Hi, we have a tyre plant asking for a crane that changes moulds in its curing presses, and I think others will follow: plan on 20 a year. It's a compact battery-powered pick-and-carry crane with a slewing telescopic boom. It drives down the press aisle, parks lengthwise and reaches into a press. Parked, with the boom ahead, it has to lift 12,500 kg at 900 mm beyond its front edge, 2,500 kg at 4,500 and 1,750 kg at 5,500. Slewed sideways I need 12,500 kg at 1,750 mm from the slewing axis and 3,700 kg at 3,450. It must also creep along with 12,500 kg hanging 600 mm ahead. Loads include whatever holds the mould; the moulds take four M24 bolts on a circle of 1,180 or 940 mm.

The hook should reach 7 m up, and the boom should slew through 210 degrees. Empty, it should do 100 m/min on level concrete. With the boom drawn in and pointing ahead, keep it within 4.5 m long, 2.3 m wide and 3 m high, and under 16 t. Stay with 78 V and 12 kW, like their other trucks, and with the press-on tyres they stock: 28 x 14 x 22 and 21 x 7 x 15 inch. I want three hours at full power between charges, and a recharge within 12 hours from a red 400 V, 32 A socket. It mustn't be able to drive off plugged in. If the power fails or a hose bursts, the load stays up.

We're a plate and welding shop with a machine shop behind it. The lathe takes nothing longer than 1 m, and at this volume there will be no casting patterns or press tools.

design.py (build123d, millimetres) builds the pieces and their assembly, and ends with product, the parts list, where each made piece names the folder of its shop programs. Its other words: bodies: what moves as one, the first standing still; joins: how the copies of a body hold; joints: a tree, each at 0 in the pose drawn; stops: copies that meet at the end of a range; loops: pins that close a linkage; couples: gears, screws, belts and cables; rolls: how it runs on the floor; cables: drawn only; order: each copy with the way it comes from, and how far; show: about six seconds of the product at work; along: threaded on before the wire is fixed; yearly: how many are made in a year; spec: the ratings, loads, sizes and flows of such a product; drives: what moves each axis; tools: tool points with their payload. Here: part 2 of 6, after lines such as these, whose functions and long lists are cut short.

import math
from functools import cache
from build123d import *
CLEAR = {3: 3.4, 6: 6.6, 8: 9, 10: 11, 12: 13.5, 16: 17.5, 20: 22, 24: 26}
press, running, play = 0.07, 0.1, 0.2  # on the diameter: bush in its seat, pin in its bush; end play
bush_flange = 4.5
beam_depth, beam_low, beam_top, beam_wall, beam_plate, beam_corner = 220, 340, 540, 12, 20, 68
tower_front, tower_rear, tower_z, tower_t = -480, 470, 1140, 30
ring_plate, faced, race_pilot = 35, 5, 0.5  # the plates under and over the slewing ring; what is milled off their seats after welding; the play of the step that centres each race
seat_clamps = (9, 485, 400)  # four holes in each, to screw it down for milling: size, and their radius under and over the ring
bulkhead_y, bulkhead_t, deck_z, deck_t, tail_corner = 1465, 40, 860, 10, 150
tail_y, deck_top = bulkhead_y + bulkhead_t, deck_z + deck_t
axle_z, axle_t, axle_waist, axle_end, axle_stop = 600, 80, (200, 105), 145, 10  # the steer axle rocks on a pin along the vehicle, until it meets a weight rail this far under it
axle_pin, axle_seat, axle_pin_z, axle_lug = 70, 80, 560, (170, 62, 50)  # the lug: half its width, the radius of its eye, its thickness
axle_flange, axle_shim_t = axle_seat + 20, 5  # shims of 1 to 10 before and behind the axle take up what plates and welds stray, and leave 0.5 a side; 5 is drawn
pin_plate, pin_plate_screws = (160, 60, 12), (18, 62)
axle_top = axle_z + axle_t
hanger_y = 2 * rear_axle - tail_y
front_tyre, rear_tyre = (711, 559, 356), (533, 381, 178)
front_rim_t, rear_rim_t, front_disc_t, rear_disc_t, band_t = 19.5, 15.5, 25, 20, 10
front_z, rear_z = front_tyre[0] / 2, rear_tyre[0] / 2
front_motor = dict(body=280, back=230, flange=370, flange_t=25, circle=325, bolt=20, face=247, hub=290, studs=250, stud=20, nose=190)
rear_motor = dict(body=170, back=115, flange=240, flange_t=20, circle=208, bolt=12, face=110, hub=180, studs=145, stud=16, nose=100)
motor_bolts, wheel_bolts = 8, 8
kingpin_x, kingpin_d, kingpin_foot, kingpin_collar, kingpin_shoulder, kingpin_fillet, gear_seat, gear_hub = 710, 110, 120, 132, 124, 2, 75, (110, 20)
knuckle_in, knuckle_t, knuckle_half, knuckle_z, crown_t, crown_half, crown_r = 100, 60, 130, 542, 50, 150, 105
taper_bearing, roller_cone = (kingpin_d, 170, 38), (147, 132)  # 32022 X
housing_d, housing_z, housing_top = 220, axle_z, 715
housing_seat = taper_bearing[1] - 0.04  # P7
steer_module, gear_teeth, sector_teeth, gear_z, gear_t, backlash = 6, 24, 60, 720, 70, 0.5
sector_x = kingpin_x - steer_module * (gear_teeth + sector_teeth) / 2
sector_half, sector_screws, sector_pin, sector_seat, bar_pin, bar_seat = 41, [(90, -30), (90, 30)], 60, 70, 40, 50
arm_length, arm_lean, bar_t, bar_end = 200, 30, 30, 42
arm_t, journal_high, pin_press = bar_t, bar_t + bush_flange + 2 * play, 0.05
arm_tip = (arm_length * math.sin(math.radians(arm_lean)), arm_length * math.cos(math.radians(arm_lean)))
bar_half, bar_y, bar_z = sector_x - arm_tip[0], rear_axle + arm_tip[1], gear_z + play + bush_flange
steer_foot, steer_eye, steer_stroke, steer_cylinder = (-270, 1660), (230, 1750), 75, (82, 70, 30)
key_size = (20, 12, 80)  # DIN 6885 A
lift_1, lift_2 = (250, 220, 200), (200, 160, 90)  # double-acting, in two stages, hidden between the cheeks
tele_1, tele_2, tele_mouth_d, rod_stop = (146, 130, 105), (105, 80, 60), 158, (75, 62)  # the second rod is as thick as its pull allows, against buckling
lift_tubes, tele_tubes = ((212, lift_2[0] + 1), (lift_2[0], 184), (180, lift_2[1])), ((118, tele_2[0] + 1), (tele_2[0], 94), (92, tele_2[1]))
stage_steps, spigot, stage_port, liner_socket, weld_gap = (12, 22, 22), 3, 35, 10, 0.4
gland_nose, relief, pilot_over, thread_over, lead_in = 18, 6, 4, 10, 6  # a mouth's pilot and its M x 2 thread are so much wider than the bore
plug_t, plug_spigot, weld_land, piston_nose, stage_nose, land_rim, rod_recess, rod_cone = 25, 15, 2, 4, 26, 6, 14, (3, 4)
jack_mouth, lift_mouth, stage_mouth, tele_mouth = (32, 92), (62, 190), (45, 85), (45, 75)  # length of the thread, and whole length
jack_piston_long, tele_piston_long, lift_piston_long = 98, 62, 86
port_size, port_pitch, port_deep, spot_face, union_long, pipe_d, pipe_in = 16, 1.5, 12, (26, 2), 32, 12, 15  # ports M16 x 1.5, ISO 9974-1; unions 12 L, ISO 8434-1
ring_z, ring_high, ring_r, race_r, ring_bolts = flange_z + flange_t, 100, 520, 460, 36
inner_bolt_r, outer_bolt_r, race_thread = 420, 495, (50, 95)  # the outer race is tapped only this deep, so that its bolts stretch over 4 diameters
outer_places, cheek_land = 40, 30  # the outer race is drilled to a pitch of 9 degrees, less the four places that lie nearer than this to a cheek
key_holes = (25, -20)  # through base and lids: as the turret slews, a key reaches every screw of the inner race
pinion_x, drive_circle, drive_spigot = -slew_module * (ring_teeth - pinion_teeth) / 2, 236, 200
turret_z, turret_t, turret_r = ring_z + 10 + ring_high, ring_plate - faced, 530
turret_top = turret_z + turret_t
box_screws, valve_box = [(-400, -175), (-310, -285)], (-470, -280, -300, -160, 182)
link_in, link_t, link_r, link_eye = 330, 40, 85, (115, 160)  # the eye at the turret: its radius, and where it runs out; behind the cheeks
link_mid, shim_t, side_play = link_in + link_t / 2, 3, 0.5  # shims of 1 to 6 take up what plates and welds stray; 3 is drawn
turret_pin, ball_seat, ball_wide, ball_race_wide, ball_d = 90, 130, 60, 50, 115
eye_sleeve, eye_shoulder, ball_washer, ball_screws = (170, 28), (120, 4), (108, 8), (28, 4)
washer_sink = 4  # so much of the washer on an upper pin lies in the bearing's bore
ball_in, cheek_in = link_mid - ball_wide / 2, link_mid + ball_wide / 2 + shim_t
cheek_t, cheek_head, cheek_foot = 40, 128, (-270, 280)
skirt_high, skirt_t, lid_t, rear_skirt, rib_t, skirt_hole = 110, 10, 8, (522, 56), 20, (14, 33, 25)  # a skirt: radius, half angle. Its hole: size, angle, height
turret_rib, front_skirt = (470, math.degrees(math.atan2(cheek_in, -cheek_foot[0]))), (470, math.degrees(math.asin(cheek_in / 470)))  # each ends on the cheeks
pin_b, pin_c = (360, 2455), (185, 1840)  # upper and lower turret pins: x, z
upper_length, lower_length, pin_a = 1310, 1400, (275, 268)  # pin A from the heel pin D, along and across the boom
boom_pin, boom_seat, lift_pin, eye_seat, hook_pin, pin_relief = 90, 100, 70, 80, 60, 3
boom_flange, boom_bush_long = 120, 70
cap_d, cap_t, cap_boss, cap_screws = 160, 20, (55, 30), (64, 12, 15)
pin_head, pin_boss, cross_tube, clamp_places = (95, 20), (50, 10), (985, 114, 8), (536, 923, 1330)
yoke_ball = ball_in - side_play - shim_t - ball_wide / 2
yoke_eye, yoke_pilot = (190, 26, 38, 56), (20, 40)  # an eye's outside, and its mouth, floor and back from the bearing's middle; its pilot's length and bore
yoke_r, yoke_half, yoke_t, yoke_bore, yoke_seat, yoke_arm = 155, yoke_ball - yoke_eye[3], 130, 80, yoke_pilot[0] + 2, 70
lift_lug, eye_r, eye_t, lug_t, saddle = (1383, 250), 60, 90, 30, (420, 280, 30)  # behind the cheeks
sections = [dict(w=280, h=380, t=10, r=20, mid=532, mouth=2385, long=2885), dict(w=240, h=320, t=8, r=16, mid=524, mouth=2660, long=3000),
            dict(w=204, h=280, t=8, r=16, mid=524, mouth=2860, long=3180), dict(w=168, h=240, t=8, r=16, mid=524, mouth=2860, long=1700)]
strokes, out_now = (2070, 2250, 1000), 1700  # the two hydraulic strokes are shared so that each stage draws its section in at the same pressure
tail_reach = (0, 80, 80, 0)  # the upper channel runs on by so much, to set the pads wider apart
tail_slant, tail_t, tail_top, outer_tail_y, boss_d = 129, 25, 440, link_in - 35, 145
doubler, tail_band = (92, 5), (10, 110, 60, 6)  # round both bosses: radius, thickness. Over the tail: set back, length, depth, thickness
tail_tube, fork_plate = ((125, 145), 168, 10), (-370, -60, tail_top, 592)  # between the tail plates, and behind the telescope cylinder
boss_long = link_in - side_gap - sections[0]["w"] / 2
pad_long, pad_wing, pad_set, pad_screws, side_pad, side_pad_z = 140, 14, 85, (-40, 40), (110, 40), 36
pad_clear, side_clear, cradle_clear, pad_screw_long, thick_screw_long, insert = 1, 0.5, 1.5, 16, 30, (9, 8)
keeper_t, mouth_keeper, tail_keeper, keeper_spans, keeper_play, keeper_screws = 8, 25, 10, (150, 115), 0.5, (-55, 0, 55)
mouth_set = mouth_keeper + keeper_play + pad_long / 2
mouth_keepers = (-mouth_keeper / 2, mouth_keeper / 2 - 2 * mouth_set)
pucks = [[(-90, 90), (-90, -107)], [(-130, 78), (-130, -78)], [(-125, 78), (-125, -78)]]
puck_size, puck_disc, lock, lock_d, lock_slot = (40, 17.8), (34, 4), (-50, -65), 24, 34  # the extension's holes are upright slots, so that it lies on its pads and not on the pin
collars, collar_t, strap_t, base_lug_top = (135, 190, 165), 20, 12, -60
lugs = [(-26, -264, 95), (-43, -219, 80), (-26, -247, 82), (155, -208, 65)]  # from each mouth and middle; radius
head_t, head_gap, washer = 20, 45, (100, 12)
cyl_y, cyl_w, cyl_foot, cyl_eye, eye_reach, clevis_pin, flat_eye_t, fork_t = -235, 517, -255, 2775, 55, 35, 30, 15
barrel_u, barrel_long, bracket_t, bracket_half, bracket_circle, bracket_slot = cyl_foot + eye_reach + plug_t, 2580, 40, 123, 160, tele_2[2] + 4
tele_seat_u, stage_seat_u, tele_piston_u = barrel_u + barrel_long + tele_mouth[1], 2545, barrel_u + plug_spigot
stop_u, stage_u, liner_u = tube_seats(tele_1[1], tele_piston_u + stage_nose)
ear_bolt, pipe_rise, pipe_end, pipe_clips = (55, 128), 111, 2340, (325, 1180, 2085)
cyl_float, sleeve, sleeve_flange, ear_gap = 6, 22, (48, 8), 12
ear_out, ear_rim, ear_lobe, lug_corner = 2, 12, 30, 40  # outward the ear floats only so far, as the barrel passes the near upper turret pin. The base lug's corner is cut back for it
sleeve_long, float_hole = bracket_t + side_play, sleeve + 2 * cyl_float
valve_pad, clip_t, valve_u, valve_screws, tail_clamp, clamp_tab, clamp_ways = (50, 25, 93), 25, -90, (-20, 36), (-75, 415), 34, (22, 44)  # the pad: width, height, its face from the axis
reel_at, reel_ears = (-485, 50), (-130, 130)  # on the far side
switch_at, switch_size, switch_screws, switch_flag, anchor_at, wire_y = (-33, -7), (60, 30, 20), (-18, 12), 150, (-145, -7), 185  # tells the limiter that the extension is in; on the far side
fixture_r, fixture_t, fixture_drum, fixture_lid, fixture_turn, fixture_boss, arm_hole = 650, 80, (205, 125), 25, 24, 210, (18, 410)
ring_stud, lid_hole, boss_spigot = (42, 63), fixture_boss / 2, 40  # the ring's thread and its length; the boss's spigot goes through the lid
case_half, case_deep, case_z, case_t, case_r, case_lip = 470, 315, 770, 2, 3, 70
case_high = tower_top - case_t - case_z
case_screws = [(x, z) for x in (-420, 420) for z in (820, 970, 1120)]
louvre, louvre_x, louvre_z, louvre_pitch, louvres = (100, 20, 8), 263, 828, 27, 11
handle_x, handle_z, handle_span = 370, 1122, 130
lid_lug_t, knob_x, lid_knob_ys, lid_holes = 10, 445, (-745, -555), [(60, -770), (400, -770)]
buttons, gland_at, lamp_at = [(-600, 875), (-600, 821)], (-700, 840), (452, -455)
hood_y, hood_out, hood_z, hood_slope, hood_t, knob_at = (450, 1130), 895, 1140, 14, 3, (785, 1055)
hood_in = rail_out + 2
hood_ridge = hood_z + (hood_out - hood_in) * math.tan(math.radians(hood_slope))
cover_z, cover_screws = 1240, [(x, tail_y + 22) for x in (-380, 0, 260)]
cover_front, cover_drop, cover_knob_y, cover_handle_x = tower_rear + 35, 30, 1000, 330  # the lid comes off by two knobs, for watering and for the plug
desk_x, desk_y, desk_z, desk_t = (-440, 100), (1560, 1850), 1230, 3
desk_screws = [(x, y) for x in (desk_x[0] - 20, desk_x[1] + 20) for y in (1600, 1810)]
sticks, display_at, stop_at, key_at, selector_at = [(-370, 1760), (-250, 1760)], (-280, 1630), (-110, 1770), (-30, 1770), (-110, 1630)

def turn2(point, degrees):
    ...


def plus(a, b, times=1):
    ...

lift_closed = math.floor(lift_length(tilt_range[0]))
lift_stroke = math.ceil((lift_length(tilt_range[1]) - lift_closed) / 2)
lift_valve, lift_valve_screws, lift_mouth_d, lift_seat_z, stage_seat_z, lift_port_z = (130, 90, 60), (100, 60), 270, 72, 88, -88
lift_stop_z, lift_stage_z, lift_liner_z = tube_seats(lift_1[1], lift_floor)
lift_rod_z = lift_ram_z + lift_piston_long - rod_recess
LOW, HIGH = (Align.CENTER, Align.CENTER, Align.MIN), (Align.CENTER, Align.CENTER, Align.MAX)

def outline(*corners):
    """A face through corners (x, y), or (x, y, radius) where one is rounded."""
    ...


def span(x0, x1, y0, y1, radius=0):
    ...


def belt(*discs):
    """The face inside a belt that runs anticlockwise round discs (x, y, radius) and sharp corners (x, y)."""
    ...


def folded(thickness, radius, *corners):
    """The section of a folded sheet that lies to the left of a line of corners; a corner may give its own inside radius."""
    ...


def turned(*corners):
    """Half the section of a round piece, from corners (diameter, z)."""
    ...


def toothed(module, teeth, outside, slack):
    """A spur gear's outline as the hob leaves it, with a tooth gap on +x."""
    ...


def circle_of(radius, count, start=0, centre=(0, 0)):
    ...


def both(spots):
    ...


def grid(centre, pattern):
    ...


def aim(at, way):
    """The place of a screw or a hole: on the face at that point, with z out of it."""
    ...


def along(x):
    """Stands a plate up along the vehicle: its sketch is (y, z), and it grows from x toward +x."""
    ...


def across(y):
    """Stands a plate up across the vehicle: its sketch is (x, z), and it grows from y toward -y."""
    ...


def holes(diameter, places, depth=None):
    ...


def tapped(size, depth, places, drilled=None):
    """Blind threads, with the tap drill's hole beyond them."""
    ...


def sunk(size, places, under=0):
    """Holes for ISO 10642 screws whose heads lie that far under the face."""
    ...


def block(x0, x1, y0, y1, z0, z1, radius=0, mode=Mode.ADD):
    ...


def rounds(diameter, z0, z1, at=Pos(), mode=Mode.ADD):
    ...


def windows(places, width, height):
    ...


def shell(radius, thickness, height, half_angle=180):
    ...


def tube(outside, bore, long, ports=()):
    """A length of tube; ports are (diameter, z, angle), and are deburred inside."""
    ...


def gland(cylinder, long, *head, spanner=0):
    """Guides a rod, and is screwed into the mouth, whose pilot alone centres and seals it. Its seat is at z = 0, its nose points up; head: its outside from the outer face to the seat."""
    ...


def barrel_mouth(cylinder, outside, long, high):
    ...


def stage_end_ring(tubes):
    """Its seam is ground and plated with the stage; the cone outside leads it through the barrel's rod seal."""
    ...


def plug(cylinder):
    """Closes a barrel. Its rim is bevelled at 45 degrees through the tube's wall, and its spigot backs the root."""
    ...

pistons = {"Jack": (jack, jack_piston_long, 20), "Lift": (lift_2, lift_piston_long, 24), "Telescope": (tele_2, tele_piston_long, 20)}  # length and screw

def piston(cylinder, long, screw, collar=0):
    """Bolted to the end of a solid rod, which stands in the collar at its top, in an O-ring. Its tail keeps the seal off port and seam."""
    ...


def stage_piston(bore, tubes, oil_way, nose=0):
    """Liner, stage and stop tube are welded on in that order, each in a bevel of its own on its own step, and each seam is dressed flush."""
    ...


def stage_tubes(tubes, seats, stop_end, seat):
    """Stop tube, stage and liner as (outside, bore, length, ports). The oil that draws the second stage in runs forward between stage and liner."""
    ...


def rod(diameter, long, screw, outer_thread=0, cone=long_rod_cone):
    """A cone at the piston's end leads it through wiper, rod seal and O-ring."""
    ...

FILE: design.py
yoke_grease = aim((yoke_eye[0] / 2, 0, 0), (1, 0, 0))


@cache
def make_yoke_eye():
    """Centred on an arm of the yoke, and welded round it with a fillet of 16. The bearing's outer ring is pressed in up to the shoulder."""
    (outside, mouth_z, floor, back), (long, bore) = yoke_eye, yoke_pilot
    pilot, throat, shoulder = yoke_bore - weld_gap, eye_shoulder[0], ball_race_wide / 2
    with BuildPart() as eye:
        revolve(turned((bore, -back - long), (pilot - 2, -back - long), (pilot, 1 - back - long), (pilot, -back), (outside, -back), (outside, mouth_z - 1), (outside - 2, mouth_z),
                       (eye_seat_d + 2, mouth_z), (eye_seat_d, mouth_z - 1), (eye_seat_d, -shoulder), (throat, -shoulder), (throat, -floor, 3), (bore, -floor)), Axis.Z)
        holes(12, [yoke_grease], outside / 2)  # to the grease groove in the bearing's outer ring
    return eye.part


def make_lift_gland():
    return gland(lift_1, lift_mouth[0], (lift_mouth_d - 12, -15), (lift_mouth_d - 8, -13), (lift_mouth_d - 8, 0), spanner=119)


lift_stage_tubes = stage_tubes(lift_tubes, (lift_stop_z, lift_stage_z, lift_liner_z), lift_seat_z - lift_mouth[0] - gland_nose - lift_stroke, stage_seat_z)


def make_lift_stage_piston():
    return stage_piston(lift_1[1], lift_tubes, 100)


def make_lift_stage_stop():
    return tube(*lift_stage_tubes[0])


def make_lift_stage():
    return tube(*lift_stage_tubes[1])


def make_lift_stage_liner():
    return tube(*lift_stage_tubes[2])


def make_lift_stage_mouth():
    return stage_end_ring(lift_tubes)


def make_lift_stage_gland():
    return gland(lift_2, stage_mouth[0], (lift_2[0] - 7, -15), (lift_2[0] - 3, -13), (lift_2[0] - 3, 0), spanner=75)


def make_lift_piston():
    return piston(*pistons["Lift"])


lift_eye_drop = eye_r + 9


def make_lift_rod():
    return rod(lift_2[2], lift_closed - lift_eye_drop - lift_rod_z, 24)


def make_lift_eye():
    with BuildPart() as eye:
        extrude(belt((-lift_2[2] / 2, -lift_eye_drop), (lift_2[2] / 2, -lift_eye_drop), (0, 0, eye_r)), eye_t)
        holes(eye_seat, [(0, 0)])
        holes(12, [aim((eye_r, 0, eye_t / 2), (1, 0, 0))], eye_r)  # grease reaches the pin between the two bushes
    return eye.part


tele_port, ram_piston_u = tele_piston_u + 12, liner_u + spigot
ram_face = sections[1]["mouth"] - bracket_t - stage_seat_u
tele_stage_tubes = stage_tubes(tele_tubes, (stop_u, stage_u, liner_u), tele_seat_u - tele_mouth[0] - gland_nose - strokes[0], stage_seat_u)


def make_telescope_barrel():
    return tube(*tele_1[:2], barrel_long, [(14, tele_port - barrel_u, 90), (pipe_d + play, pipe_end - barrel_u, 90)])


def make_telescope_base():
    return plug(tele_1)


def make_telescope_mouth():
    return barrel_mouth(tele_1, tele_mouth_d, *tele_mouth)


def make_telescope_gland():
    return gland(tele_1, tele_mouth[0], (tele_mouth_d - 6, -17), (tele_mouth_d, -14), (tele_mouth_d, 0), spanner=68)


def make_telescope_stage_piston():
    return stage_piston(tele_1[1], tele_tubes, 50, stage_nose)


def make_stage_stop():
    return tube(*tele_stage_tubes[0])


def make_telescope_stage():
    return tube(*tele_stage_tubes[1])


def make_telescope_liner():
    return tube(*tele_stage_tubes[2])


def make_telescope_stage_mouth():
    return stage_end_ring(tele_tubes)


def make_telescope_stage_gland():
    flange, back = bracket_circle + 26, 25 - ram_face
    with BuildPart() as part:
        add(gland(tele_2, stage_mouth[0], (flange - 4, -ram_face), (flange, 2 - ram_face), (flange, back), (125, back), (125, -3), (119, 0)))
        holes(12, circle_of(bracket_circle / 2, 4, 45))
    return part.part


def make_telescope_piston():
    """The rod stop is butt welded to its collar, and the seam is dressed flush."""
    return piston(*pistons["Telescope"], rod_stop[0])


def make_rod_stop():
    return tube(*rod_stop, stage_seat_u - stage_mouth[0] - gland_nose - strokes[1] - ram_piston_u - tele_piston_long)


def make_telescope_rod():
    return rod(tele_2[2], cyl_eye - eye_reach - ram_piston_u - tele_piston_long + rod_recess, 20)


@cache
def make_flat_eye():
    with BuildPart() as eye:
        extrude(belt((-eye_reach, -20), (0, 0, 38), (-eye_reach, 20)), flat_eye_t)
        holes(clevis_pin, [(0, 0)])
    return eye.part


def make_barrel_ear():
    with BuildPart() as ear:
        extrude(belt((0, 0, tele_1[0] / 2 + ear_rim), (*ear_bolt, ear_lobe)), fork_t)
        holes(tele_1[0] + weld_gap, [(0, 0)])
        extrude(belt(*[(ear_bolt[0] + off, ear_bolt[1], (sleeve + side_play) / 2) for off in (-cyl_float, ear_out)]), fork_t, mode=Mode.SUBTRACT)
    return ear.part


@cache
def make_float_sleeve():
    """Its screw clamps it alone: what it passes through stays free."""
    wide, thick = sleeve_flange
    with BuildPart() as part:
        revolve(turned((CLEAR[12], 0), (sleeve - 1, 0), (sleeve, 0.5), (sleeve, sleeve_long), (wide, sleeve_long), (wide, sleeve_long + thick), (CLEAR[12], sleeve_long + thick)), Axis.Z)
    return part.part


def make_valve_pad():
    """Saddled on the barrel, whose axis is its x, and welded all round. Only the port goes through it."""
    wide, high, face = valve_pad
    with BuildPart() as pad:
        block(-80, 70, -wide / 2, wide / 2, face - high, face)
        rounds(tele_1[0], -100, 100, along(0), Mode.SUBTRACT)
        holes(14, [(tele_port - valve_u, 0)])
        tapped(8, 12, [(x, 0, face) for x in valve_screws])
    return pad.part


valve_end = 60
pipe_start = valve_u + valve_end + union_long - pipe_in
return_pipe = ([(pipe_start, 0, pipe_rise), (pipe_end, 0, pipe_rise), (pipe_end, 0, tele_1[1] / 2 + 3)], 2 * pipe_d, pipe_d, 1.5)


def make_return_pipe():
    return bent_tube(*return_pipe)


@cache
def make_pipe_clip():
    with BuildPart() as clip:
        extrude(outline((-15, tele_1[0] / 2), (15, tele_1[0] / 2), (15, pipe_rise + 17, 5), (-15, pipe_rise + 17, 5)), clip_t)
        holes(pipe_d + 0.5, [(0, pipe_rise)])
    return clip.part


# ================================================================ wheels and steering
@cache
def make_front_rim():
    return tube(front_tyre[1], front_tyre[1] - 2 * front_rim_t, front_tyre[2])


@cache
def make_rear_rim():
    return tube(rear_tyre[1], rear_tyre[1] - 2 * rear_rim_t, rear_tyre[2])


def wheel_disc(outside, thickness, motor):
    with BuildPart() as disc:
        rounds(outside - 0.2, 0, thickness)
        holes(motor["nose"] + 0.5, [(0, 0)])
        holes(CLEAR[motor["stud"]], circle_of(motor["studs"] / 2, wheel_bolts))
    return disc.part


@cache
def make_front_disc():
    return wheel_disc(front_tyre[1] - 2 * front_rim_t, front_disc_t, front_motor)


@cache
def make_rear_disc():
    return wheel_disc(rear_tyre[1] - 2 * rear_rim_t, rear_disc_t, rear_motor)


def make_axle_plate():
    waist, half = axle_waist
    with BuildPart() as plate:
        block(-waist, waist, -half, half, 0, axle_t)
        for turn in (0, 180):
            extrude(Rot(0, 0, turn) * belt((waist, -half), (kingpin_x, 0, axle_end), (waist, half)), axle_t)
        holes(housing_d + weld_gap, both([(kingpin_x, 0)]))
        holes(sector_pin, both([(sector_x, 0)]))
    return plate.part


@cache
def make_axle_lug():
    half, radius, thick = axle_lug
    low, top = axle_z - axle_pin_z + 10, axle_top - axle_pin_z - 10
    with BuildPart() as lug:
        extrude(belt((0, 0, radius), (half, low), (half, top), (-half, top), (-half, low)), thick)
        holes(axle_seat, [(0, 0)])
    return lug.part


@cache
def make_axle_bush():
    return bush(axle_pin, axle_seat, axle_lug[2], axle_flange)


@cache
def make_axle_shim():
    return shim(axle_flange, axle_pin, axle_shim_t)


axle_pin_long = hanger_y + bulkhead_t - bulkhead_y


def make_axle_pin():
    shank = axle_pin - running
    with BuildPart() as pin:
        revolve(turned((0, 0), (shank - rod_cone[0], 0), (shank, rod_cone[1]), (shank, axle_pin_long), (0, axle_pin_long)), Axis.Z)
        tapped(12, 22, [(x, 0, axle_pin_long) for x in (-pin_plate_screws[0], pin_plate_screws[0])])
    return pin.part


def make_axle_pin_plate():
    """Screwed to the pin's end and to the hanger."""
    long, wide, thick = pin_plate
    with BuildPart() as plate:
        extrude(span(-long / 2, long / 2, -wide / 2, wide / 2, 10), thick)
        holes(CLEAR[12], both([(x, 0) for x in pin_plate_screws]))
    return plate.part


@cache
def make_knuckle_leg():
    with BuildPart() as leg:
        extrude(belt((0, 0, knuckle_half), (knuckle_half, knuckle_z - rear_z), (-knuckle_half, knuckle_z - rear_z)), knuckle_t)
        holes(rear_motor["body"] + 2, [(0, 0)])
        holes(rear_motor["bolt"], circle_of(rear_motor["circle"] / 2, motor_bolts, 22.5))
    return leg.part


@cache
def make_knuckle_top():
    back, corner = -knuckle_in - knuckle_t - 12, crown_half - knuckle_half
    with BuildPart() as plate:
        extrude(belt((back + corner, -knuckle_half, corner), (-knuckle_in + 12, -crown_half), (0, 0, crown_r), (-knuckle_in + 12, crown_half), (back + corner, knuckle_half, corner)), crown_t)
        holes(kingpin_foot + weld_gap, [(0, 0)])
    return plate.part


hub_top = gear_z + gear_t + gear_hub[1]
kingpin_top, key_z = hub_top - 1, (housing_top + hub_top) / 2


@cache
def make_kingpin():
    """A sideways scrub of the unladen wheel, 29 kN, bends it by 135 MPa at the fillet under the lower bearing. Its foot is bevelled for the weld."""
    collar, seat = knuckle_z + crown_t, kingpin_d + 0.02  # m5
    with BuildPart() as shaft:
        revolve(turned((0, knuckle_z), (kingpin_foot - 24, knuckle_z), (kingpin_foot, knuckle_z + 12), (kingpin_foot, collar), (kingpin_collar, collar),
                       (kingpin_collar, housing_z), (seat, housing_z, kingpin_fillet), (seat, housing_top - 2), (kingpin_d - 2, housing_top - 1),
                       (gear_seat - running, housing_top - 1), (gear_seat - running, kingpin_top - 1), (gear_seat - 2, kingpin_top), (0, kingpin_top)), Axis.Z)
        tapped(24, 40, [(0, 0, kingpin_top)])
        for side in (-1, 1):
            with BuildSketch(Plane.YZ.offset(side * keyway_floor)):
                with Locations((0, key_z)):
                    SlotOverall(key_size[2], key_size[0], rotation=90)
            extrude(amount=side * 10, mode=Mode.SUBTRACT)
    return shaft.part


spacer_long = housing_top - housing_z - 2 * taper_bearing[2]


@cache
def make_bearing_spacer():
    """The kingpin's bolt clamps hub, cones and this tube; it is ground to each housing, so that the rollers have 0.03 of preload."""
    return tube(kingpin_shoulder, kingpin_d + 1, spacer_long)


@cache
def make_kingpin_housing():
    seat, wide = housing_seat, taper_bearing[2]
    head = housing_d + 12
    with BuildPart() as housing:
        revolve(turned((seat + 2, housing_z), (housing_d - 20, housing_z), (housing_d, housing_z + 10), (housing_d, axle_top), (head, axle_top), (head, housing_top - 2), (head - 4, housing_top),
                       (seat + 2, housing_top), (seat, housing_top - 1), (seat, housing_top - wide), (seat - 12, housing_top - wide), (seat - 12, housing_z + wide), (seat, housing_z + wide), (seat, housing_z + 1)), Axis.Z)
    return housing.part


gear_r, keyway_top, keyway_floor = steer_module * (gear_teeth / 2 + 1), gear_seat / 2 + 4.9, gear_seat / 2 - 7.5
keyway_wide = key_size[0] + 0.1  # D10, as DIN 6885 has it for a hub that is pushed on by hand

def gear_blank():
    with BuildPart() as blank:
        rounds(2 * gear_r, 0, gear_t)
        rounds(kingpin_shoulder, housing_top - gear_z, 0)
        rounds(gear_hub[0], gear_t, hub_top - gear_z)
        holes(gear_seat, [(0, 0)])
    return blank.part


@cache
def make_steering_gear():
    with BuildPart() as gear:
        add(gear_blank())
        extrude(Face(Wire.make_circle(gear_r + 1)) - toothed(steer_module, gear_teeth, gear_r, backlash), gear_t, mode=Mode.SUBTRACT)
        block(-keyway_top, keyway_top, -keyway_wide / 2, keyway_wide / 2, housing_top - gear_z, hub_top - gear_z, mode=Mode.SUBTRACT)
    return gear.part


def sector_blank():
    outside = steer_module * (sector_teeth / 2 + 1)
    with BuildPart() as blank:
        extrude(belt((0, 0, 60), turn2((outside, 0), -sector_half), (2 * outside, 0), turn2((outside, 0), sector_half)), gear_t)
        Cylinder(outside, gear_t, align=LOW, mode=Mode.INTERSECT)
        holes(sector_seat, [(0, 0)])
        holes(CLEAR[20], sector_screws)
    return blank.part


@cache
def make_steering_sector():
    with BuildPart() as sector:
        add(sector_blank())
        teeth = toothed(steer_module, sector_teeth, steer_module * (sector_teeth / 2 + 1), backlash)
        extrude(teeth, gear_t, mode=Mode.INTERSECT)
    return sector.part


@cache
def make_steering_arm():
    with BuildPart() as arm:
        extrude(belt((*sector_screws[0], 32), (*sector_screws[1], 32), (-arm_tip[0], arm_tip[1], bar_end), (0, 0, 60)), arm_t)
        holes(sector_seat, [(0, 0)])
        holes(20, sector_screws)
        holes(bar_pin, [(-arm_tip[0], arm_tip[1])])
    return arm.part


def steering_journal(size, bolt, z0, z1, *foot):
    """A journal from z0 to z1, tapped for the bolt of its washer; foot: the outline under it."""
    with BuildPart() as pin:
        revolve(turned(*foot, (size - running, z0), (size - running, z1 - 1), (size - 2, z1), (0, z1)), Axis.Z)
        tapped(bolt, bolt + 14, [(0, 0, z1)])
    return pin.part


@cache
def make_sector_pivot():
    collar, seat = gear_z - arm_t - bush_flange - play, sector_pin + pin_press
    return steering_journal(sector_pin, 24, collar, gear_z + gear_t + play, (0, axle_z + 2), (sector_pin - 2, axle_z + 2), (seat, axle_z + 6), (seat, axle_top), (sector_seat + 20, axle_top), (sector_seat + 20, collar))


@cache
def make_steering_pin():
    """Pressed into an arm or the bar from below, up to its head."""
    seat = bar_pin + pin_press
    return steering_journal(bar_pin, 16, 0, journal_high, (0, -bar_t - 5), (50, -bar_t - 5), (50, -bar_t), (seat, -bar_t), (seat, -1))


def make_steering_anchor():
    top = bar_z + bar_t - axle_top
    return steering_journal(bar_pin, 16, top, top + journal_high, (0, 0), (70, 0), (70, top))


def make_steering_bar():
    lug = (steer_eye[0], steer_eye[1] - bar_y)
    with BuildPart() as bar:
        extrude(belt((bar_half, 0, bar_end), (bar_half - 70, 25, bar_end), (70 - bar_half, 25, bar_end), (-bar_half, 0, bar_end)), bar_t)
        extrude(belt((lug[0] - 90, 0), (*lug, bar_end), (lug[0] + 70, 0)), bar_t)
        holes(bar_seat, both([(bar_half, 0)]))
        holes(bar_pin, [lug])
    return bar.part


def bush(bore, seat, long, flange_d):
    """A flanged bronze bush: the flange lies under z = 0."""
    with BuildPart() as part:
        revolve(turned((bore + 2, -bush_flange), (flange_d, -bush_flange), (flange_d, 0), (seat + press, 0), (seat + press, long - 2), (seat - 1, long), (bore + 1, long), (bore, long - 1), (bore, 1 - bush_flange)), Axis.Z)
    return part.part


@cache
def make_sector_bush():
    return bush(sector_pin, sector_seat, arm_t + gear_t, sector_seat + 20)


@cache
def make_bar_bush():
    return bush(bar_pin, bar_seat, bar_t, bar_seat + 20)


def plain_washer(outside, thickness, size):
    with BuildPart() as part:
        rounds(outside, 0, thickness)
        holes(CLEAR[size], [(0, 0)])
    return part.part


@cache
def make_end_washer():
    return plain_washer(64, 8, 16)


@cache
def make_pin_washer():
    return plain_washer(*washer, 24)


# ================================================================ turret and links
key_spots = circle_of(inner_bolt_r, 2, key_holes[1])
outer_bolts = [(x, y) for x, y in circle_of(outer_bolt_r, outer_places, 180 / outer_places) if abs(x) > cheek_foot[1] + cheek_land or abs(y) > cheek_in + cheek_t + cheek_land]


def make_turret_base():
    with BuildPart() as plate:
        rounds(2 * turret_r, 0, turret_t)
        rounds(2 * race_r + 1 - race_pilot, -faced, 0)
        holes(CLEAR[20], outer_bolts)
        holes(seat_clamps[0], circle_of(seat_clamps[2], 4, 45))
        holes(key_holes[0], key_spots)
        windows([(125, 0)], 490, 300)  # the lift cylinder and the hoses hang through it
        holes(drive_spigot + 1, [(pinion_x, 0)])
        holes(12, circle_of(drive_circle / 2, 8, 22.5, (pinion_x, 0)))
    return plate.part


@cache
def make_cheek():
    back, ahead = cheek_foot
    with BuildPart() as cheek:
        extrude(belt((back, turret_top), (ahead, turret_top), (ahead, 1690), (*pin_b, cheek_head), (back, 1842)), cheek_t)
        holes(turret_pin, [pin_b, pin_c])
        holes(12, [spot for pin in (pin_b, pin_c) for spot in circle_of(*cap_screws, pin)])
    return cheek.part


def make_rear_turret_skirt():
    size, angle, z = skirt_hole
    with BuildPart() as skirt:
        add(shell(rear_skirt[0], skirt_t, skirt_high, rear_skirt[1]))
        holes(size, [Rot(0, 0, angle) * aim((rear_skirt[0], 0, z), (1, 0, 0))])
    return skirt.part


def make_front_turret_skirt():
    return shell(front_skirt[0], skirt_t, skirt_high, front_skirt[1])


def make_turret_rib():
    """With base, lid and skirt it makes a box beam, which spreads the cheeks' pull over the ring's rear bolts."""
    return shell(turret_rib[0], rib_t, skirt_high, turret_rib[1])


def make_rear_turret_lid():
    end = turn2((-rear_skirt[0], 0), rear_skirt[1])[0]
    with BuildPart() as lid:
        rounds(2 * rear_skirt[0], 0, lid_t)
        block(end, turret_r, -turret_r, turret_r, 0, lid_t, mode=Mode.SUBTRACT)
        block(end, -120, -cheek_in, cheek_in, 0, lid_t)
        holes(290, [(pinion_x, 0)])
        holes(36, [plus(spot, spot, -2 / outer_bolt_r) for spot in outer_bolts if spot[0] < end - 20])  # for the ring's bolts
        holes(key_holes[0], key_spots[1:])
        holes(8, box_screws)
    return lid.part


def make_front_turret_lid():
    with BuildPart() as lid:
        rounds(2 * front_skirt[0], 0, lid_t)
        block(-turret_r, 340, -turret_r, turret_r, 0, lid_t, mode=Mode.SUBTRACT)
        holes(key_holes[0], key_spots[:1])
    return lid.part


def link(long, clamps=()):
    with BuildPart() as part:
        extrude(belt((0, 0, link_r), (-long, 0, link_r)), link_t)
        extrude(belt((-link_eye[1], -link_r), (0, 0, link_eye[0]), (-link_eye[1], link_r)), link_t)
        holes(eye_sleeve[0] + weld_gap, [(0, 0)])
        holes(boom_pin, [(-long, 0)])
        if clamps:
            tapped(8, 16, [aim((clamp_tab - at, -link_r, link_t / 2), (0, -1, 0)) for at in clamps])
    return part.part


@cache
def make_upper_link():
    return link(upper_length)


@cache
def make_lower_link():
    return link(lower_length, clamp_places)


eye_seat_d = ball_seat - 0.03  # N7


@cache
def make_link_eye():
    """Welded into a link. The bearing's outer ring is pressed in up to the shoulder on the cheek's side, so that the link can't work inward."""
    (outside, inner), (throat, thick), floor = eye_sleeve, eye_shoulder, -ball_race_wide / 2
    with BuildPart() as eye:
        revolve(turned((throat, floor - thick), (outside - 2, floor - thick), (outside, floor - thick + 1), (outside, inner - 1), (outside - 2, inner), (eye_seat_d + 2, inner), (eye_seat_d, inner - 1), (eye_seat_d, floor), (throat, floor)), Axis.Z)
    return eye.part


@cache
def make_ball_washer():
    """Clamps the inner ring of an upper link's bearing on its pin. It is let into the ring and its screws are sunk, to pass the telescope cylinder."""
    (outside, thick), pilot = ball_washer, turret_pin - side_play
    with BuildPart() as part:
        revolve(turned((0, 0), (pilot - 2, 0), (pilot, 1), (pilot, washer_sink), (outside, washer_sink), (outside, thick - 1), (outside - 2, thick), (0, thick)), Axis.Z)
        sunk(8, [(x, y, thick) for x, y in circle_of(*ball_screws, 45)])
    return part.part


def make_link_tube():
    _, outside, wall = cross_tube
    return tube(outside, outside - 2 * wall, 2 * link_in)


@cache
def make_pin_stop():
    with BuildPart() as stop:
        block(-22, 22, -pin_head[0] / 2 - 17, -pin_head[0] / 2 - 1, 0, 20)
    return stop.part


def grease_way(mouth_place, deep, cross_z, diameter):
    tapped(12, 12, [mouth_place], deep)
    with Locations(mouth_place * Pos(0, 0, -deep)):
        Cone(0, 5.1, 3.06, align=HIGH, mode=Mode.SUBTRACT)
    holes(5, [aim((diameter / 2, 0, cross_z), (1, 0, 0))], diameter / 2)


ball_z = cheek_in + cheek_t - link_mid
upper_pin_long, lower_pin_long = ball_z + ball_wide / 2 - washer_sink - 1, cheek_in + cheek_t - yoke_ball + ball_wide / 2 + 4


def ground_shank(shank, start, end):
    """The outline of a journal from its shoulder on, with a relief for the grinding wheel."""
    return (shank - 1, start), (shank - 1, start + pin_relief), (shank, start + pin_relief), (shank, end - 4), (shank - 3, end)


def capped_pin(*shank):
    boss, rise = cap_boss
    top = -cap_t - rise
    with BuildPart() as pin:
        revolve(turned((0, top), (boss - 4, top), (boss, top + 2), (boss, -cap_t), (cap_d - 4, -cap_t), (cap_d, 2 - cap_t), (cap_d, 0), *shank, (0, shank[-1][1])), Axis.Z)
        sunk(12, [aim((x, y, -cap_t), (0, 0, -1)) for x, y in circle_of(*cap_screws)])
        grease_way(aim((0, 0, top), (0, 0, -1)), ball_z + 7 - top, ball_z, turret_pin - running)
    return pin.part


@cache
def make_upper_turret_pin():
    with BuildPart() as pin:
        add(capped_pin(*ground_shank(turret_pin - running, 0, upper_pin_long)))
        tapped(8, 18, [(x, y, upper_pin_long) for x, y in circle_of(*ball_screws, 45)])
    return pin.part


@cache
def make_lower_turret_pin():
    """Beyond the link, its end carries the lift cylinder's yoke."""
    return capped_pin(*ground_shank(turret_pin - running, 0, lower_pin_long))


def shim(outside, pin, thickness=shim_t):
    with BuildPart() as ring:
        rounds(outside, 0, thickness)
        holes(pin + 1, [(0, 0)])
    return ring.part


@cache
def make_link_shim():
    return shim(ball_washer[0], turret_pin)


@cache
def make_pin_shim():
    return shim(boom_flange, boom_pin)


boom_pin_long = link_in + link_t - sections[0]["w"] / 2 + bush_flange + side_play


@cache
def make_boom_pin():
    (flats, high), (boss, rise) = pin_head, pin_boss
    shank, top = boom_pin - running, -high - rise
    with BuildPart() as pin:
        with BuildSketch():
            RegularPolygon(flats / 2, 6, major_radius=False)
        extrude(amount=-high)
        revolve(turned((0, top), (boss - 4, top), (boss, top + 2), (boss, 0), *ground_shank(shank, 0, boom_pin_long), (0, boom_pin_long)), Axis.Z)
        tapped(24, 40, [(0, 0, boom_pin_long)])
        grease_way(aim((0, 0, top), (0, 0, -1)), 107 - top, 100, shank)
    return pin.part


@cache
def make_boom_bush():
    return bush(boom_pin, boom_seat, boom_bush_long, boom_flange)


@cache
def make_boom_washer():
    return plain_washer(boom_flange, washer[1], 24)


@cache
def make_eye_bush():
    return bush(lift_pin, eye_seat, eye_t / 2 - 1, 105)


# ================================================================ boom: each section is drawn from its mouth and its middle
def channel_long(k, side):
    return sections[k]["long"] + tail_reach[k] * (side > 0)


keeper_off = (pad_long + tail_keeper) / 2 + keeper_play


def tail_pad_places(k, side):
    """The extension has a second pair, whose front keepers end its stroke."""
    return [pad_set - channel_long(k, side)] + [-2 * mouth_set - strokes[2] - keeper_off - tail_keeper / 2] * (k == 3)


mouth_screws, keeper_spots = [(u - mouth_set, 0) for u in pad_screws], [(u, y) for u in mouth_keepers for y in keeper_screws]


def boom_half(k, side):
    """The upper (1) or lower (-1) channel of section k; the two are welded along their edges."""
    s = sections[k]
    w, h, t, long, corner = s["w"] / 2, s["h"] / 2, s["t"], channel_long(k, side), s["r"] + s["t"]
    path = [(w, 0), (w, h), (-w, h), (-w, 0)] if side > 0 else [(-w, 0), (-w, -h), (w, -h), (w, 0)]
    flat = lambda u, y=0: aim((u, y, side * h), (0, 0, side))
    walls = lambda spots, ys=(-1, 1): [aim((u, y * w, z), (0, y, 0)) for u, z in spots if z * side > 0 for y in ys]
    with BuildPart() as half:
        extrude(Plane.YZ.offset(-long) * folded(t, s["r"], *path), long)
        if k == 0:
            slant = outline((-long - 1, h - corner - 12), (-long, h - corner - 12), (tail_slant - long, corner + 12 - h), (tail_slant - long, -h - 1), (-long - 1, -h - 1))
            extrude(Plane.XZ * slant, w + 1, both=True, mode=Mode.SUBTRACT)
            if side > 0:
                holes(8, walls([plus(reel_at, (u, 0)) for u in reel_ears], (1,)), t)
        if k < 3:
            holes(CLEAR[8], [flat(*at) for at in mouth_screws], t)
            holes(CLEAR[10], [flat(*at) for at in keeper_spots], t)
            holes(puck_size[0] + 0.4, walls(pucks[k]), t)
        if k > 0:
            holes(8, [flat(u, y) for u in tail_pad_places(k, side) for y in pad_screws], t)
            if side > 0:
                holes(8, walls([(pad_set - long + u, side_pad_z) for u in pad_screws]), t)
        if k == 2 and side < 0:
            holes(lock_d + 0.5, walls([lock]), t)
        if k == 3 and side < 0:
            with BuildSketch(Plane.XZ):
                with Locations(lock, (lock[0] - strokes[2], lock[1])):
                    SlotOverall(lock_slot, lock_d + 0.5, rotation=90)
            extrude(amount=w + 1, both=True, mode=Mode.SUBTRACT)
    return half.part


def make_base_boom_top():
    return boom_half(0, 1)


def make_base_boom_bottom():
    return boom_half(0, -1)


def make_first_section_top():
    return boom_half(1, 1)


def make_first_section_bottom():
    return boom_half(1, -1)


def make_second_section_top():
    return boom_half(2, 1)


def make_second_section_bottom():
    return boom_half(2, -1)


def make_extension_top():
    return boom_half(3, 1)


def make_extension_bottom():
    return boom_half(3, -1)


tail_rise = sections[0]["h"] - 2 * (sections[0]["r"] + sections[0]["t"] + 12)


def make_tail_cover():
    with BuildPart() as plate:
        extrude(span(-sections[0]["w"] / 2, sections[0]["w"] / 2, 0, math.hypot(tail_slant, tail_rise)), sections[0]["t"])
    return plate.part


@cache
def make_inner_tail_plate():
    with BuildPart() as plate:
        extrude(belt((0, 0, 105), (280, 140), (520, 400), (520, tail_top), (-305, tail_top)), tail_t)
        holes(boss_d + weld_gap, [(0, 0), pin_a])
        holes(8, [(tail_clamp[0] + clamp_tab, tail_clamp[1])])
    return plate.part


@cache
def make_outer_tail_plate():
    with BuildPart() as plate:
        extrude(belt((0, 0, 113), (285, 145), (350, 325, 112), (250, 392), (115, 163, 230)), tail_t)
        holes(boss_d + weld_gap, [(0, 0), pin_a])
    return plate.part


@cache
def make_tail_doubler():
    with BuildPart() as plate:
        extrude(belt((0, 0, doubler[0]), (*pin_a, doubler[0])), doubler[1])
        holes(boss_d + weld_gap, [(0, 0), pin_a])
    return plate.part


def make_tail_band():
    (_, long, deep, thick), s = tail_band, sections[0]
    half, top = s["w"] / 2 + thick, s["h"] / 2 + thick
    with BuildPart() as band:
        extrude(Plane.YZ * folded(thick, s["r"] + s["t"], (half, top - deep), (half, top), (-half, top), (-half, top - deep)), long)
    return band.part


@cache
def make_tail_boss():
    with BuildPart() as boss:
        revolve(turned((boom_seat + 2, 0), (boss_d, 0), (boss_d, boss_long - 1), (boss_d - 2, boss_long), (boom_seat + 2, boss_long), (boom_seat, boss_long - 1), (boom_seat, 1)), Axis.Z)
    return boss.part


def make_tail_tube():
    _, outside, wall = tail_tube
    return tube(outside, outside - 2 * wall, sections[0]["w"])


def make_fork_plate():
    with BuildPart() as plate:
        extrude(span(*fork_plate, 15), collar_t)
    return plate.part


def make_lift_saddle():
    with BuildPart() as plate:
        extrude(span(-saddle[0] / 2, saddle[0] / 2, -saddle[1] / 2, saddle[1] / 2), saddle[2])
    return plate.part


@cache
def make_saddle_side():
    """Takes the lift cylinder's push from the saddle into the boom's wall."""
    half, low = saddle[0] / 2, boom_under - saddle[2]
    with BuildPart() as plate:
        extrude(outline((-half, low), (half, low), (half, tail_top, 50), (-half, tail_top, 50)), strap_t)
    return plate.part


boom_under = sections[0]["mid"] - sections[0]["h"] / 2
lug_in = eye_t / 2 + bush_flange + 0.5


@cache
def make_lift_lug():
    top = boom_under - saddle[2] - lift_lug[1]
    with BuildPart() as lug:
        extrude(belt((0, 0, eye_r), (170, top - 12), (170, top), (-170, top), (-170, top - 12)), lug_t)
        holes(lift_pin, [(0, 0)])
    return lug.part


def cross_pin(diameter, long):
    with BuildPart() as pin:
        revolve(turned((0, 0), (diameter - 3, 0), (diameter, 2), (diameter, long - 2), (diameter - 3, long), (0, long)), Axis.Z)
        tapped(24, 38, [(0, 0, long), aim((0, 0, 0), (0, 0, -1))])
    return pin.part


lug_spans = [sections[k]["w"] + 2 * collar_t for k in range(3)] + [2 * (head_gap + head_t)]


def make_lift_pin():
    return cross_pin(lift_pin - running, 2 * (lug_in + lug_t))


def make_base_lug_pin():
    return cross_pin(hook_pin - play, lug_spans[0])


def make_first_lug_pin():
    return cross_pin(hook_pin - play, lug_spans[1])


def make_hook_pin():
    return cross_pin(hook_pin - play, lug_spans[2])


def make_head_pin():
    return cross_pin(hook_pin - play, lug_spans[3])


@cache
def make_base_lug():
    with BuildPart() as lug:
        extrude(belt(lugs[0], (0, base_lug_top - lug_corner), (-lug_corner, base_lug_top), (-collars[0], base_lug_top)), collar_t)
        holes(hook_pin, [lugs[0][:2]])
        holes(20, pucks[0][1:])
    return lug.part


@cache
def make_adjuster_boss():
    with BuildPart() as boss:
        rounds(66, 0, collar_t)
        holes(20, [(0, 0)])
    return boss.part


def collar_plate(k):
    top = sections[k]["h"] / 2 + strap_t
    with BuildPart() as plate:
        extrude(belt(lugs[k], (0, -100), (0, top), (-collars[k], top), (-collars[k], -top), (lugs[k][0] - lugs[k][2] - 3, -top - 10)), collar_t)
        holes(hook_pin, [lugs[k][:2]])
        holes(20, pucks[k])
        if k == 2:
            holes(lock_d + 0.5, [lock])
            holes(6, [plus(switch_at, (u, 0)) for u in switch_screws])
            holes(8, [anchor_at])
    return plate.part


@cache
def make_first_collar():
    return collar_plate(1)


@cache
def make_second_collar():
    return collar_plate(2)


def strap(k):
    with BuildPart() as plate:
        extrude(span(-2 * mouth_set, 0, -sections[k]["w"] / 2, sections[k]["w"] / 2), strap_t)
        holes(CLEAR[8], mouth_screws)
        holes(CLEAR[10], keeper_spots)
    return plate.part


def make_base_strap():
    return strap(0)


@cache
def make_first_strap():
    return strap(1)


@cache
def make_second_strap():
    return strap(2)


def make_extension_end():
    s = sections[3]
    with BuildPart() as plate:
        extrude(span(-s["w"] / 2 - 15, s["w"] / 2 + 15, -s["h"] / 2 - 15, s["h"] / 2 + 5, 20), strap_t)
        block(0, switch_flag, switch_at[1] - 22, switch_at[1] + 22, 0, strap_t, 8)  # the flag for the extension's switch
    return plate.part


@cache
def make_head_plate():
    with BuildPart() as plate:
        extrude(belt(lugs[3], (140, 35, 40), (46, 112), (strap_t, 112), (strap_t, -120), (72, -120)), head_t)
        holes(hook_pin, [lugs[3][:2]])
    return plate.part


def fork(root, back, ahead):
    """One of two plates that hold a flat eye of the telescope cylinder; the pin is at the origin."""
    with BuildPart() as plate:
        extrude(belt((0, 0, 40), (ahead, root - cyl_y), (-back, root - cyl_y)), fork_t)
        holes(clevis_pin, [(0, 0)])
    return plate.part


@cache
def make_tail_fork():
    return fork(-sections[0]["w"] / 2 - collar_t, 110, 48)


@cache
def make_nose_fork():
    return fork(-lug_spans[2] / 2, 75, 80)


clevis_long, nose_long = (flat_eye_t + 2 * (gap + fork_t) for gap in (side_play, cyl_float))


def headed_pin(shank, long):
    with BuildPart() as pin:
        revolve(turned((0, 0), (shank - 2, 0), (shank, 2), (shank, long), (52, long), (52, long + 7), (50, long + 8), (0, long + 8)), Axis.Z)
        tapped(16, 30, [aim((0, 0, 0), (0, 0, -1))])
    return pin.part


def make_clevis_pin():
    return headed_pin(clevis_pin - running, clevis_long)


def make_nose_pin():
    """The rod's eye slides along it, and has room to tilt."""
    return headed_pin(clevis_pin - side_play, nose_long)


def make_barrel_lug():
    root = -sections[0]["w"] / 2 - cyl_y
    with BuildPart() as lug:
        extrude(outline((root, 80), (root, 168), (32, 168, 15), (32, 80)), collar_t)
        holes(12, [ear_bolt])
    return lug.part


bracket_root = -lug_spans[1] / 2 - cyl_y


def make_stage_bracket():
    """The rod goes in sideways through the slot, and floats in the round at its end."""
    radius = bracket_circle / 2 + 18
    with BuildPart() as plate:
        extrude(outline((-radius, -bracket_half, 40), (bracket_root, -bracket_half), (bracket_root, bracket_half), (-radius, bracket_half, 40)), bracket_t)
        block(-2 * radius, 0, -bracket_slot / 2, bracket_slot / 2, 0, bracket_t, mode=Mode.SUBTRACT)
        holes(tele_2[2] + 2 * cyl_float, [(0, 0)])
        holes(float_hole, circle_of(bracket_circle / 2, 4, 45))
    return plate.part


@cache
def make_stage_gusset():
    back = bracket_t + 5 - collars[1]  # braces the bracket on the collar
    with BuildPart() as plate:
        extrude(outline((0, bracket_root), (back, bracket_root), (back, bracket_root - 15), (-15, -55), (0, -55)), strap_t)
    return plate.part


def pad_gap(k, side):
    """From section k to the inside of the one around it, on top (1) or below (-1)."""
    outer, inner = sections[k - 1], sections[k]
    return outer["h"] / 2 - outer["t"] - inner["h"] / 2 + side * (outer["mid"] - inner["mid"])


def cradle(k, side):
    """Of the pad round section k: half the width and the radius of the box that it lies in, the same of its hollow, its floor and its height."""
    outer, inner, gap = sections[k - 1], sections[k], pad_gap(k, side)
    return outer["w"] / 2 - outer["t"], outer["r"], inner["w"] / 2, inner["r"] + inner["t"], gap - pad_clear, gap + pad_wing


def head_under(thickness, screw_long):
    """How far a screw's head lies under the sliding face when its tip is flush inside the section."""
    return thickness + sections[1]["t"] - screw_long


def wear_pad(k, side, screw_long=pad_screw_long):
    """A nylon cradle that takes the load round the corners, into the walls. Screws keep it in place: at a mouth from outside into inserts, at a tail through its countersinks."""
    half, corner, hollow, radius, floor, high = cradle(k, side)
    with BuildPart() as part:
        extrude(Plane.YZ * outline((-half, 0, corner), (half, 0, corner), (half, high), (-half, high)), pad_long / 2, both=True)
        extrude(Plane.YZ * outline((-hollow, floor, radius), (hollow, floor, radius), (hollow, high + radius), (-hollow, high + radius)), pad_long, both=True, mode=Mode.SUBTRACT)
        block(-pad_long, pad_long, cradle_clear - half, half - cradle_clear, 0, high, mode=Mode.INTERSECT)
        holes(insert[0], [(u, 0) for u in pad_screws])
        sunk(8, [aim((0, y, 0), (0, 0, -1)) for y in pad_screws], head_under(floor, screw_long))
    return part.part


@cache
def make_first_pad():
    return wear_pad(1, -1)


@cache
def make_thick_pad():
    return wear_pad(1, 1, thick_screw_long)


@cache
def make_second_pad():
    return wear_pad(2, -1)


@cache
def make_extension_pad():
    return wear_pad(3, -1)


@cache
def make_mouth_keeper():
    with BuildPart() as bar:
        Box(mouth_keeper, keeper_spans[0], keeper_t, align=LOW)
        holes(10, [(0, y) for y in keeper_screws])
    return bar.part


@cache
def make_tail_keeper():
    with BuildPart() as bar:
        Box(tail_keeper, keeper_spans[1], keeper_t, align=LOW)
    return bar.part


side_pad_t = (sections[0]["w"] - sections[1]["w"]) / 2 - sections[0]["t"] - side_clear


@cache
def make_side_pad():
    with BuildPart() as part:
        block(-side_pad[0] / 2, side_pad[0] / 2, -side_pad[1] / 2, side_pad[1] / 2, 0, side_pad_t)
        sunk(8, [(u, 0, side_pad_t) for u in pad_screws], head_under(side_pad_t, pad_screw_long))
    return part.part


@cache
def make_side_puck():
    (across_puck, long), (wide, thick) = puck_size, puck_disc
    with BuildPart() as part:
        revolve(turned((0, 0), (across_puck - 4, 0), (across_puck, 2), (across_puck, long), (0, long)), Axis.Z)
        holes(wide + play, [(0, 0, long)], thick)
    return part.part


@cache
def make_puck_disc():
    """Spreads the adjuster's push over the nylon."""
    with BuildPart() as disc:
        rounds(puck_disc[0], 0, puck_disc[1])
    return disc.part


# ================================================================ mould fixture
def make_fixture_cross():
    with BuildPart() as cross:
        rounds(2 * fixture_drum[0] + 70, 0, fixture_t)
        for angle in (0, 90):
            extrude(Rot(0, 0, angle) * span(-fixture_r, fixture_r, -50, 50, 20), fixture_t)
        holes(2 * fixture_drum[0] - 70, [(0, 0)])
        holes(25, circle_of(fixture_r - 60, 4) + circle_of(fixture_r - 180, 4))  # for the mould's bolts
        holes(arm_hole[0], [Rot(0, 0, angle) * aim((arm_hole[1], 50, fixture_t / 2), (0, 1, 0)) for angle in (0, 90, 180, 270)], 100)
    return cross.part


def make_fixture_drum():
    return shell(fixture_drum[0], skirt_t, fixture_drum[1] - fixture_lid)


def make_fixture_lid():
    with BuildPart() as lid:
        rounds(2 * fixture_drum[0], 0, fixture_lid)
        holes(lid_hole, [(0, 0)])
    return lid.part


def make_fixture_boss():
    """Its spigot centres it in the lid and carries the load ring's thread. It is welded round its rim above the lid and round the spigot below, with fillets of 10."""
    size, pilot = ring_stud[0], lid_hole - 1
    with BuildPart() as boss:
        revolve(turned((size, -boss_spigot), (pilot - 2, -boss_spigot), (pilot, 1 - boss_spigot), (pilot, 0), (fixture_boss, 0), (fixture_boss, fixture_lid - 1), (fixture_boss - 2, fixture_lid),
                       (size + 2, fixture_lid), (size, fixture_lid - 1)), Axis.Z)
    return boss.part


# ================================================================ covers
def on_case(x, z):
    return aim((x, -case_deep, z - case_z), (0, -1, 0))


case_holes = dict(handles=both([(handle_x + side * handle_span / 2, handle_z) for side in (-1, 1)]), louvres=both([(louvre_x, louvre_z + k * louvre_pitch) for k in range(louvres)]))


def case_blank():
    with BuildPart() as case:
        extrude(folded(case_t, case_r, (case_lip - case_half, 0), (-case_half, 0), (-case_half, -case_deep), (case_half, -case_deep), (case_half, 0), (case_half - case_lip, 0)), case_high)
        holes(CLEAR[8], [aim((x, 0, z - case_z), (0, 1, 0)) for x, z in case_screws], case_t)
        holes(CLEAR[6], [on_case(x, z) for x, z in case_holes["handles"]], case_t)
        holes(22.5, [aim((-case_half, y - tower_front, z - case_z), (-1, 0, 0)) for y, z in buttons] + [aim((case_half, gland_at[0] - tower_front, gland_at[1] - case_z), (1, 0, 0))], case_t)
    return case.part


def make_front_housing():
    long, wide, high = louvre
    with BuildPart() as hood:
        extrude(Plane.YZ * outline((-wide / 2, 0), (wide / 2, 0), (-wide / 2, high)), long / 2, both=True)
        extrude(Plane.XZ * outline((-long / 2, 0), (long / 2, 0), (long / 2 - high, high), (high - long / 2, high)), wide, both=True, mode=Mode.INTERSECT)
    with BuildPart() as case:
        add(case_blank())
        for inset, mode in ((0, Mode.ADD), (case_t, Mode.SUBTRACT)):
            with Locations(*[across(inset - case_deep) * Pos(x, z - case_z) for x, z in case_holes["louvres"]]):
                add(hood.part, mode=mode)
    return case.part


def make_housing_floor():
    with BuildPart() as plate:
        extrude(span(case_t - case_half, case_half - case_t, case_t - case_deep, -case_t, case_r + 1), case_t)
    return plate.part


def make_housing_lid():
    half, deep, drop, bend = case_half + 9, case_deep + 9, 30, case_r + case_t
    with BuildPart() as lid:
        extrude(Plane.XZ * folded(case_t, case_r, (half, -drop), (half, 0), (-half, 0), (-half, -drop)), deep - bend - case_t)
        extrude(Plane.YZ * folded(case_t, case_r, (20 - deep, 0), (-deep, 0), (-deep, -drop)), half - bend - case_t, both=True)
        holes(CLEAR[10], both([(knob_x, y - tower_front) for y in lid_knob_ys]))
        holes(CLEAR[6], [(x, y - tower_front) for x, y in lid_holes])
    return lid.part

@cache
def make_lid_lug():
    with BuildPart() as lug:
        extrude(outline((-22, -25, 8), (case_half - case_t - knob_x, -25), (case_half - case_t - knob_x, 25), (-22, 25, 8)), lid_lug_t)
        holes(10, [(0, 0)])
    return lug.part


@cache
def make_side_hood():
    with BuildPart() as hood:
        extrude(Plane.XZ * folded(hood_t, 12, (hood_out, beam_top), (hood_out, hood_z), (hood_in, hood_ridge)), (hood_y[1] - hood_y[0]) / 2, both=True)
    return hood.part


def hood_panel(notch):
    drop = hood_t / math.cos(math.radians(hood_slope))
    corner = hood_z - drop + hood_t * math.tan(math.radians(hood_slope))
    with BuildPart() as panel:
        extrude(outline((hood_in, beam_top), (hood_out - hood_t, beam_top), (hood_out - hood_t, corner, 13), (hood_in, hood_ridge - drop)), hood_t)
        holes(CLEAR[10], [knob_at])
        if notch:
            windows([(hood_in + 20, 1000)], 180, 180)  # hose way
    return panel.part


@cache
def make_side_panel():
    return hood_panel(False)


@cache
def make_rear_panel():
    return hood_panel(True)


@cache
def make_hood_post():
    with BuildPart() as post:
        extrude(outline((-25, beam_top), (25, beam_top), (25, knob_at[1] + 25, 10), (-25, knob_at[1] + 25, 10)), beam_wall)
        holes(10, [(0, knob_at[1])])
    return post.part


cover_half, cover_top = case_half - case_t + hood_t, cover_z - case_t
cover_handles = both([(cover_handle_x, cover_knob_y)])


def make_battery_cover():
    half = cover_half + case_r + case_t
    with BuildPart() as lid:
        extrude(Plane.XZ.offset(-tail_y - hood_t) * folded(case_t, case_r, (half, cover_z - cover_drop), (half, cover_z), (-half, cover_z), (-half, cover_z - cover_drop)), tail_y + hood_t - cover_front)
        holes(CLEAR[10], both([(knob_x, cover_knob_y)]))
        holes(CLEAR[6], [spot for at in cover_handles for spot in grid(at, (0, handle_span))])
    return lid.part


@cache
def make_battery_cover_side():
    with BuildPart() as plate:
        extrude(span(cover_front, tail_y, deck_z, cover_top), hood_t)
    return plate.part


def make_battery_cover_back():
    with BuildPart() as back:
        extrude(Plane.YZ * folded(hood_t, 6, (tail_y, cover_top), (tail_y, deck_top), (tail_y + 45, deck_top)), cover_half, both=True)
        holes(CLEAR[8], [(x, y, deck_top + hood_t) for x, y in cover_screws], hood_t)
    return back.part


def make_desk():
    left, right = desk_x
    with BuildPart() as desk:
        section = folded(desk_t, 5, (right + 42, deck_top + desk_t), (right, deck_top + desk_t), (right, desk_z), (left, desk_z), (left, deck_top + desk_t), (left - 42, deck_top + desk_t))
        extrude(Plane.XZ.offset(-desk_y[1]) * section, desk_y[1] - desk_y[0])
        holes(CLEAR[8], [(x, y, deck_top + desk_t) for x, y in desk_screws], desk_t)
        holes(22.5, [(x, y, desk_z) for x, y in (*sticks, display_at, stop_at, key_at, selector_at)], desk_t)
    return desk.part


def make_desk_back():
    with BuildPart() as plate:
        extrude(outline((desk_x[0] + desk_t, deck_top + 12), (desk_x[1] - desk_t, deck_top + 12), (desk_x[1] - desk_t, desk_z - desk_t, 6), (desk_x[0] + desk_t, desk_z - desk_t, 6)), desk_t)
    return plate.part
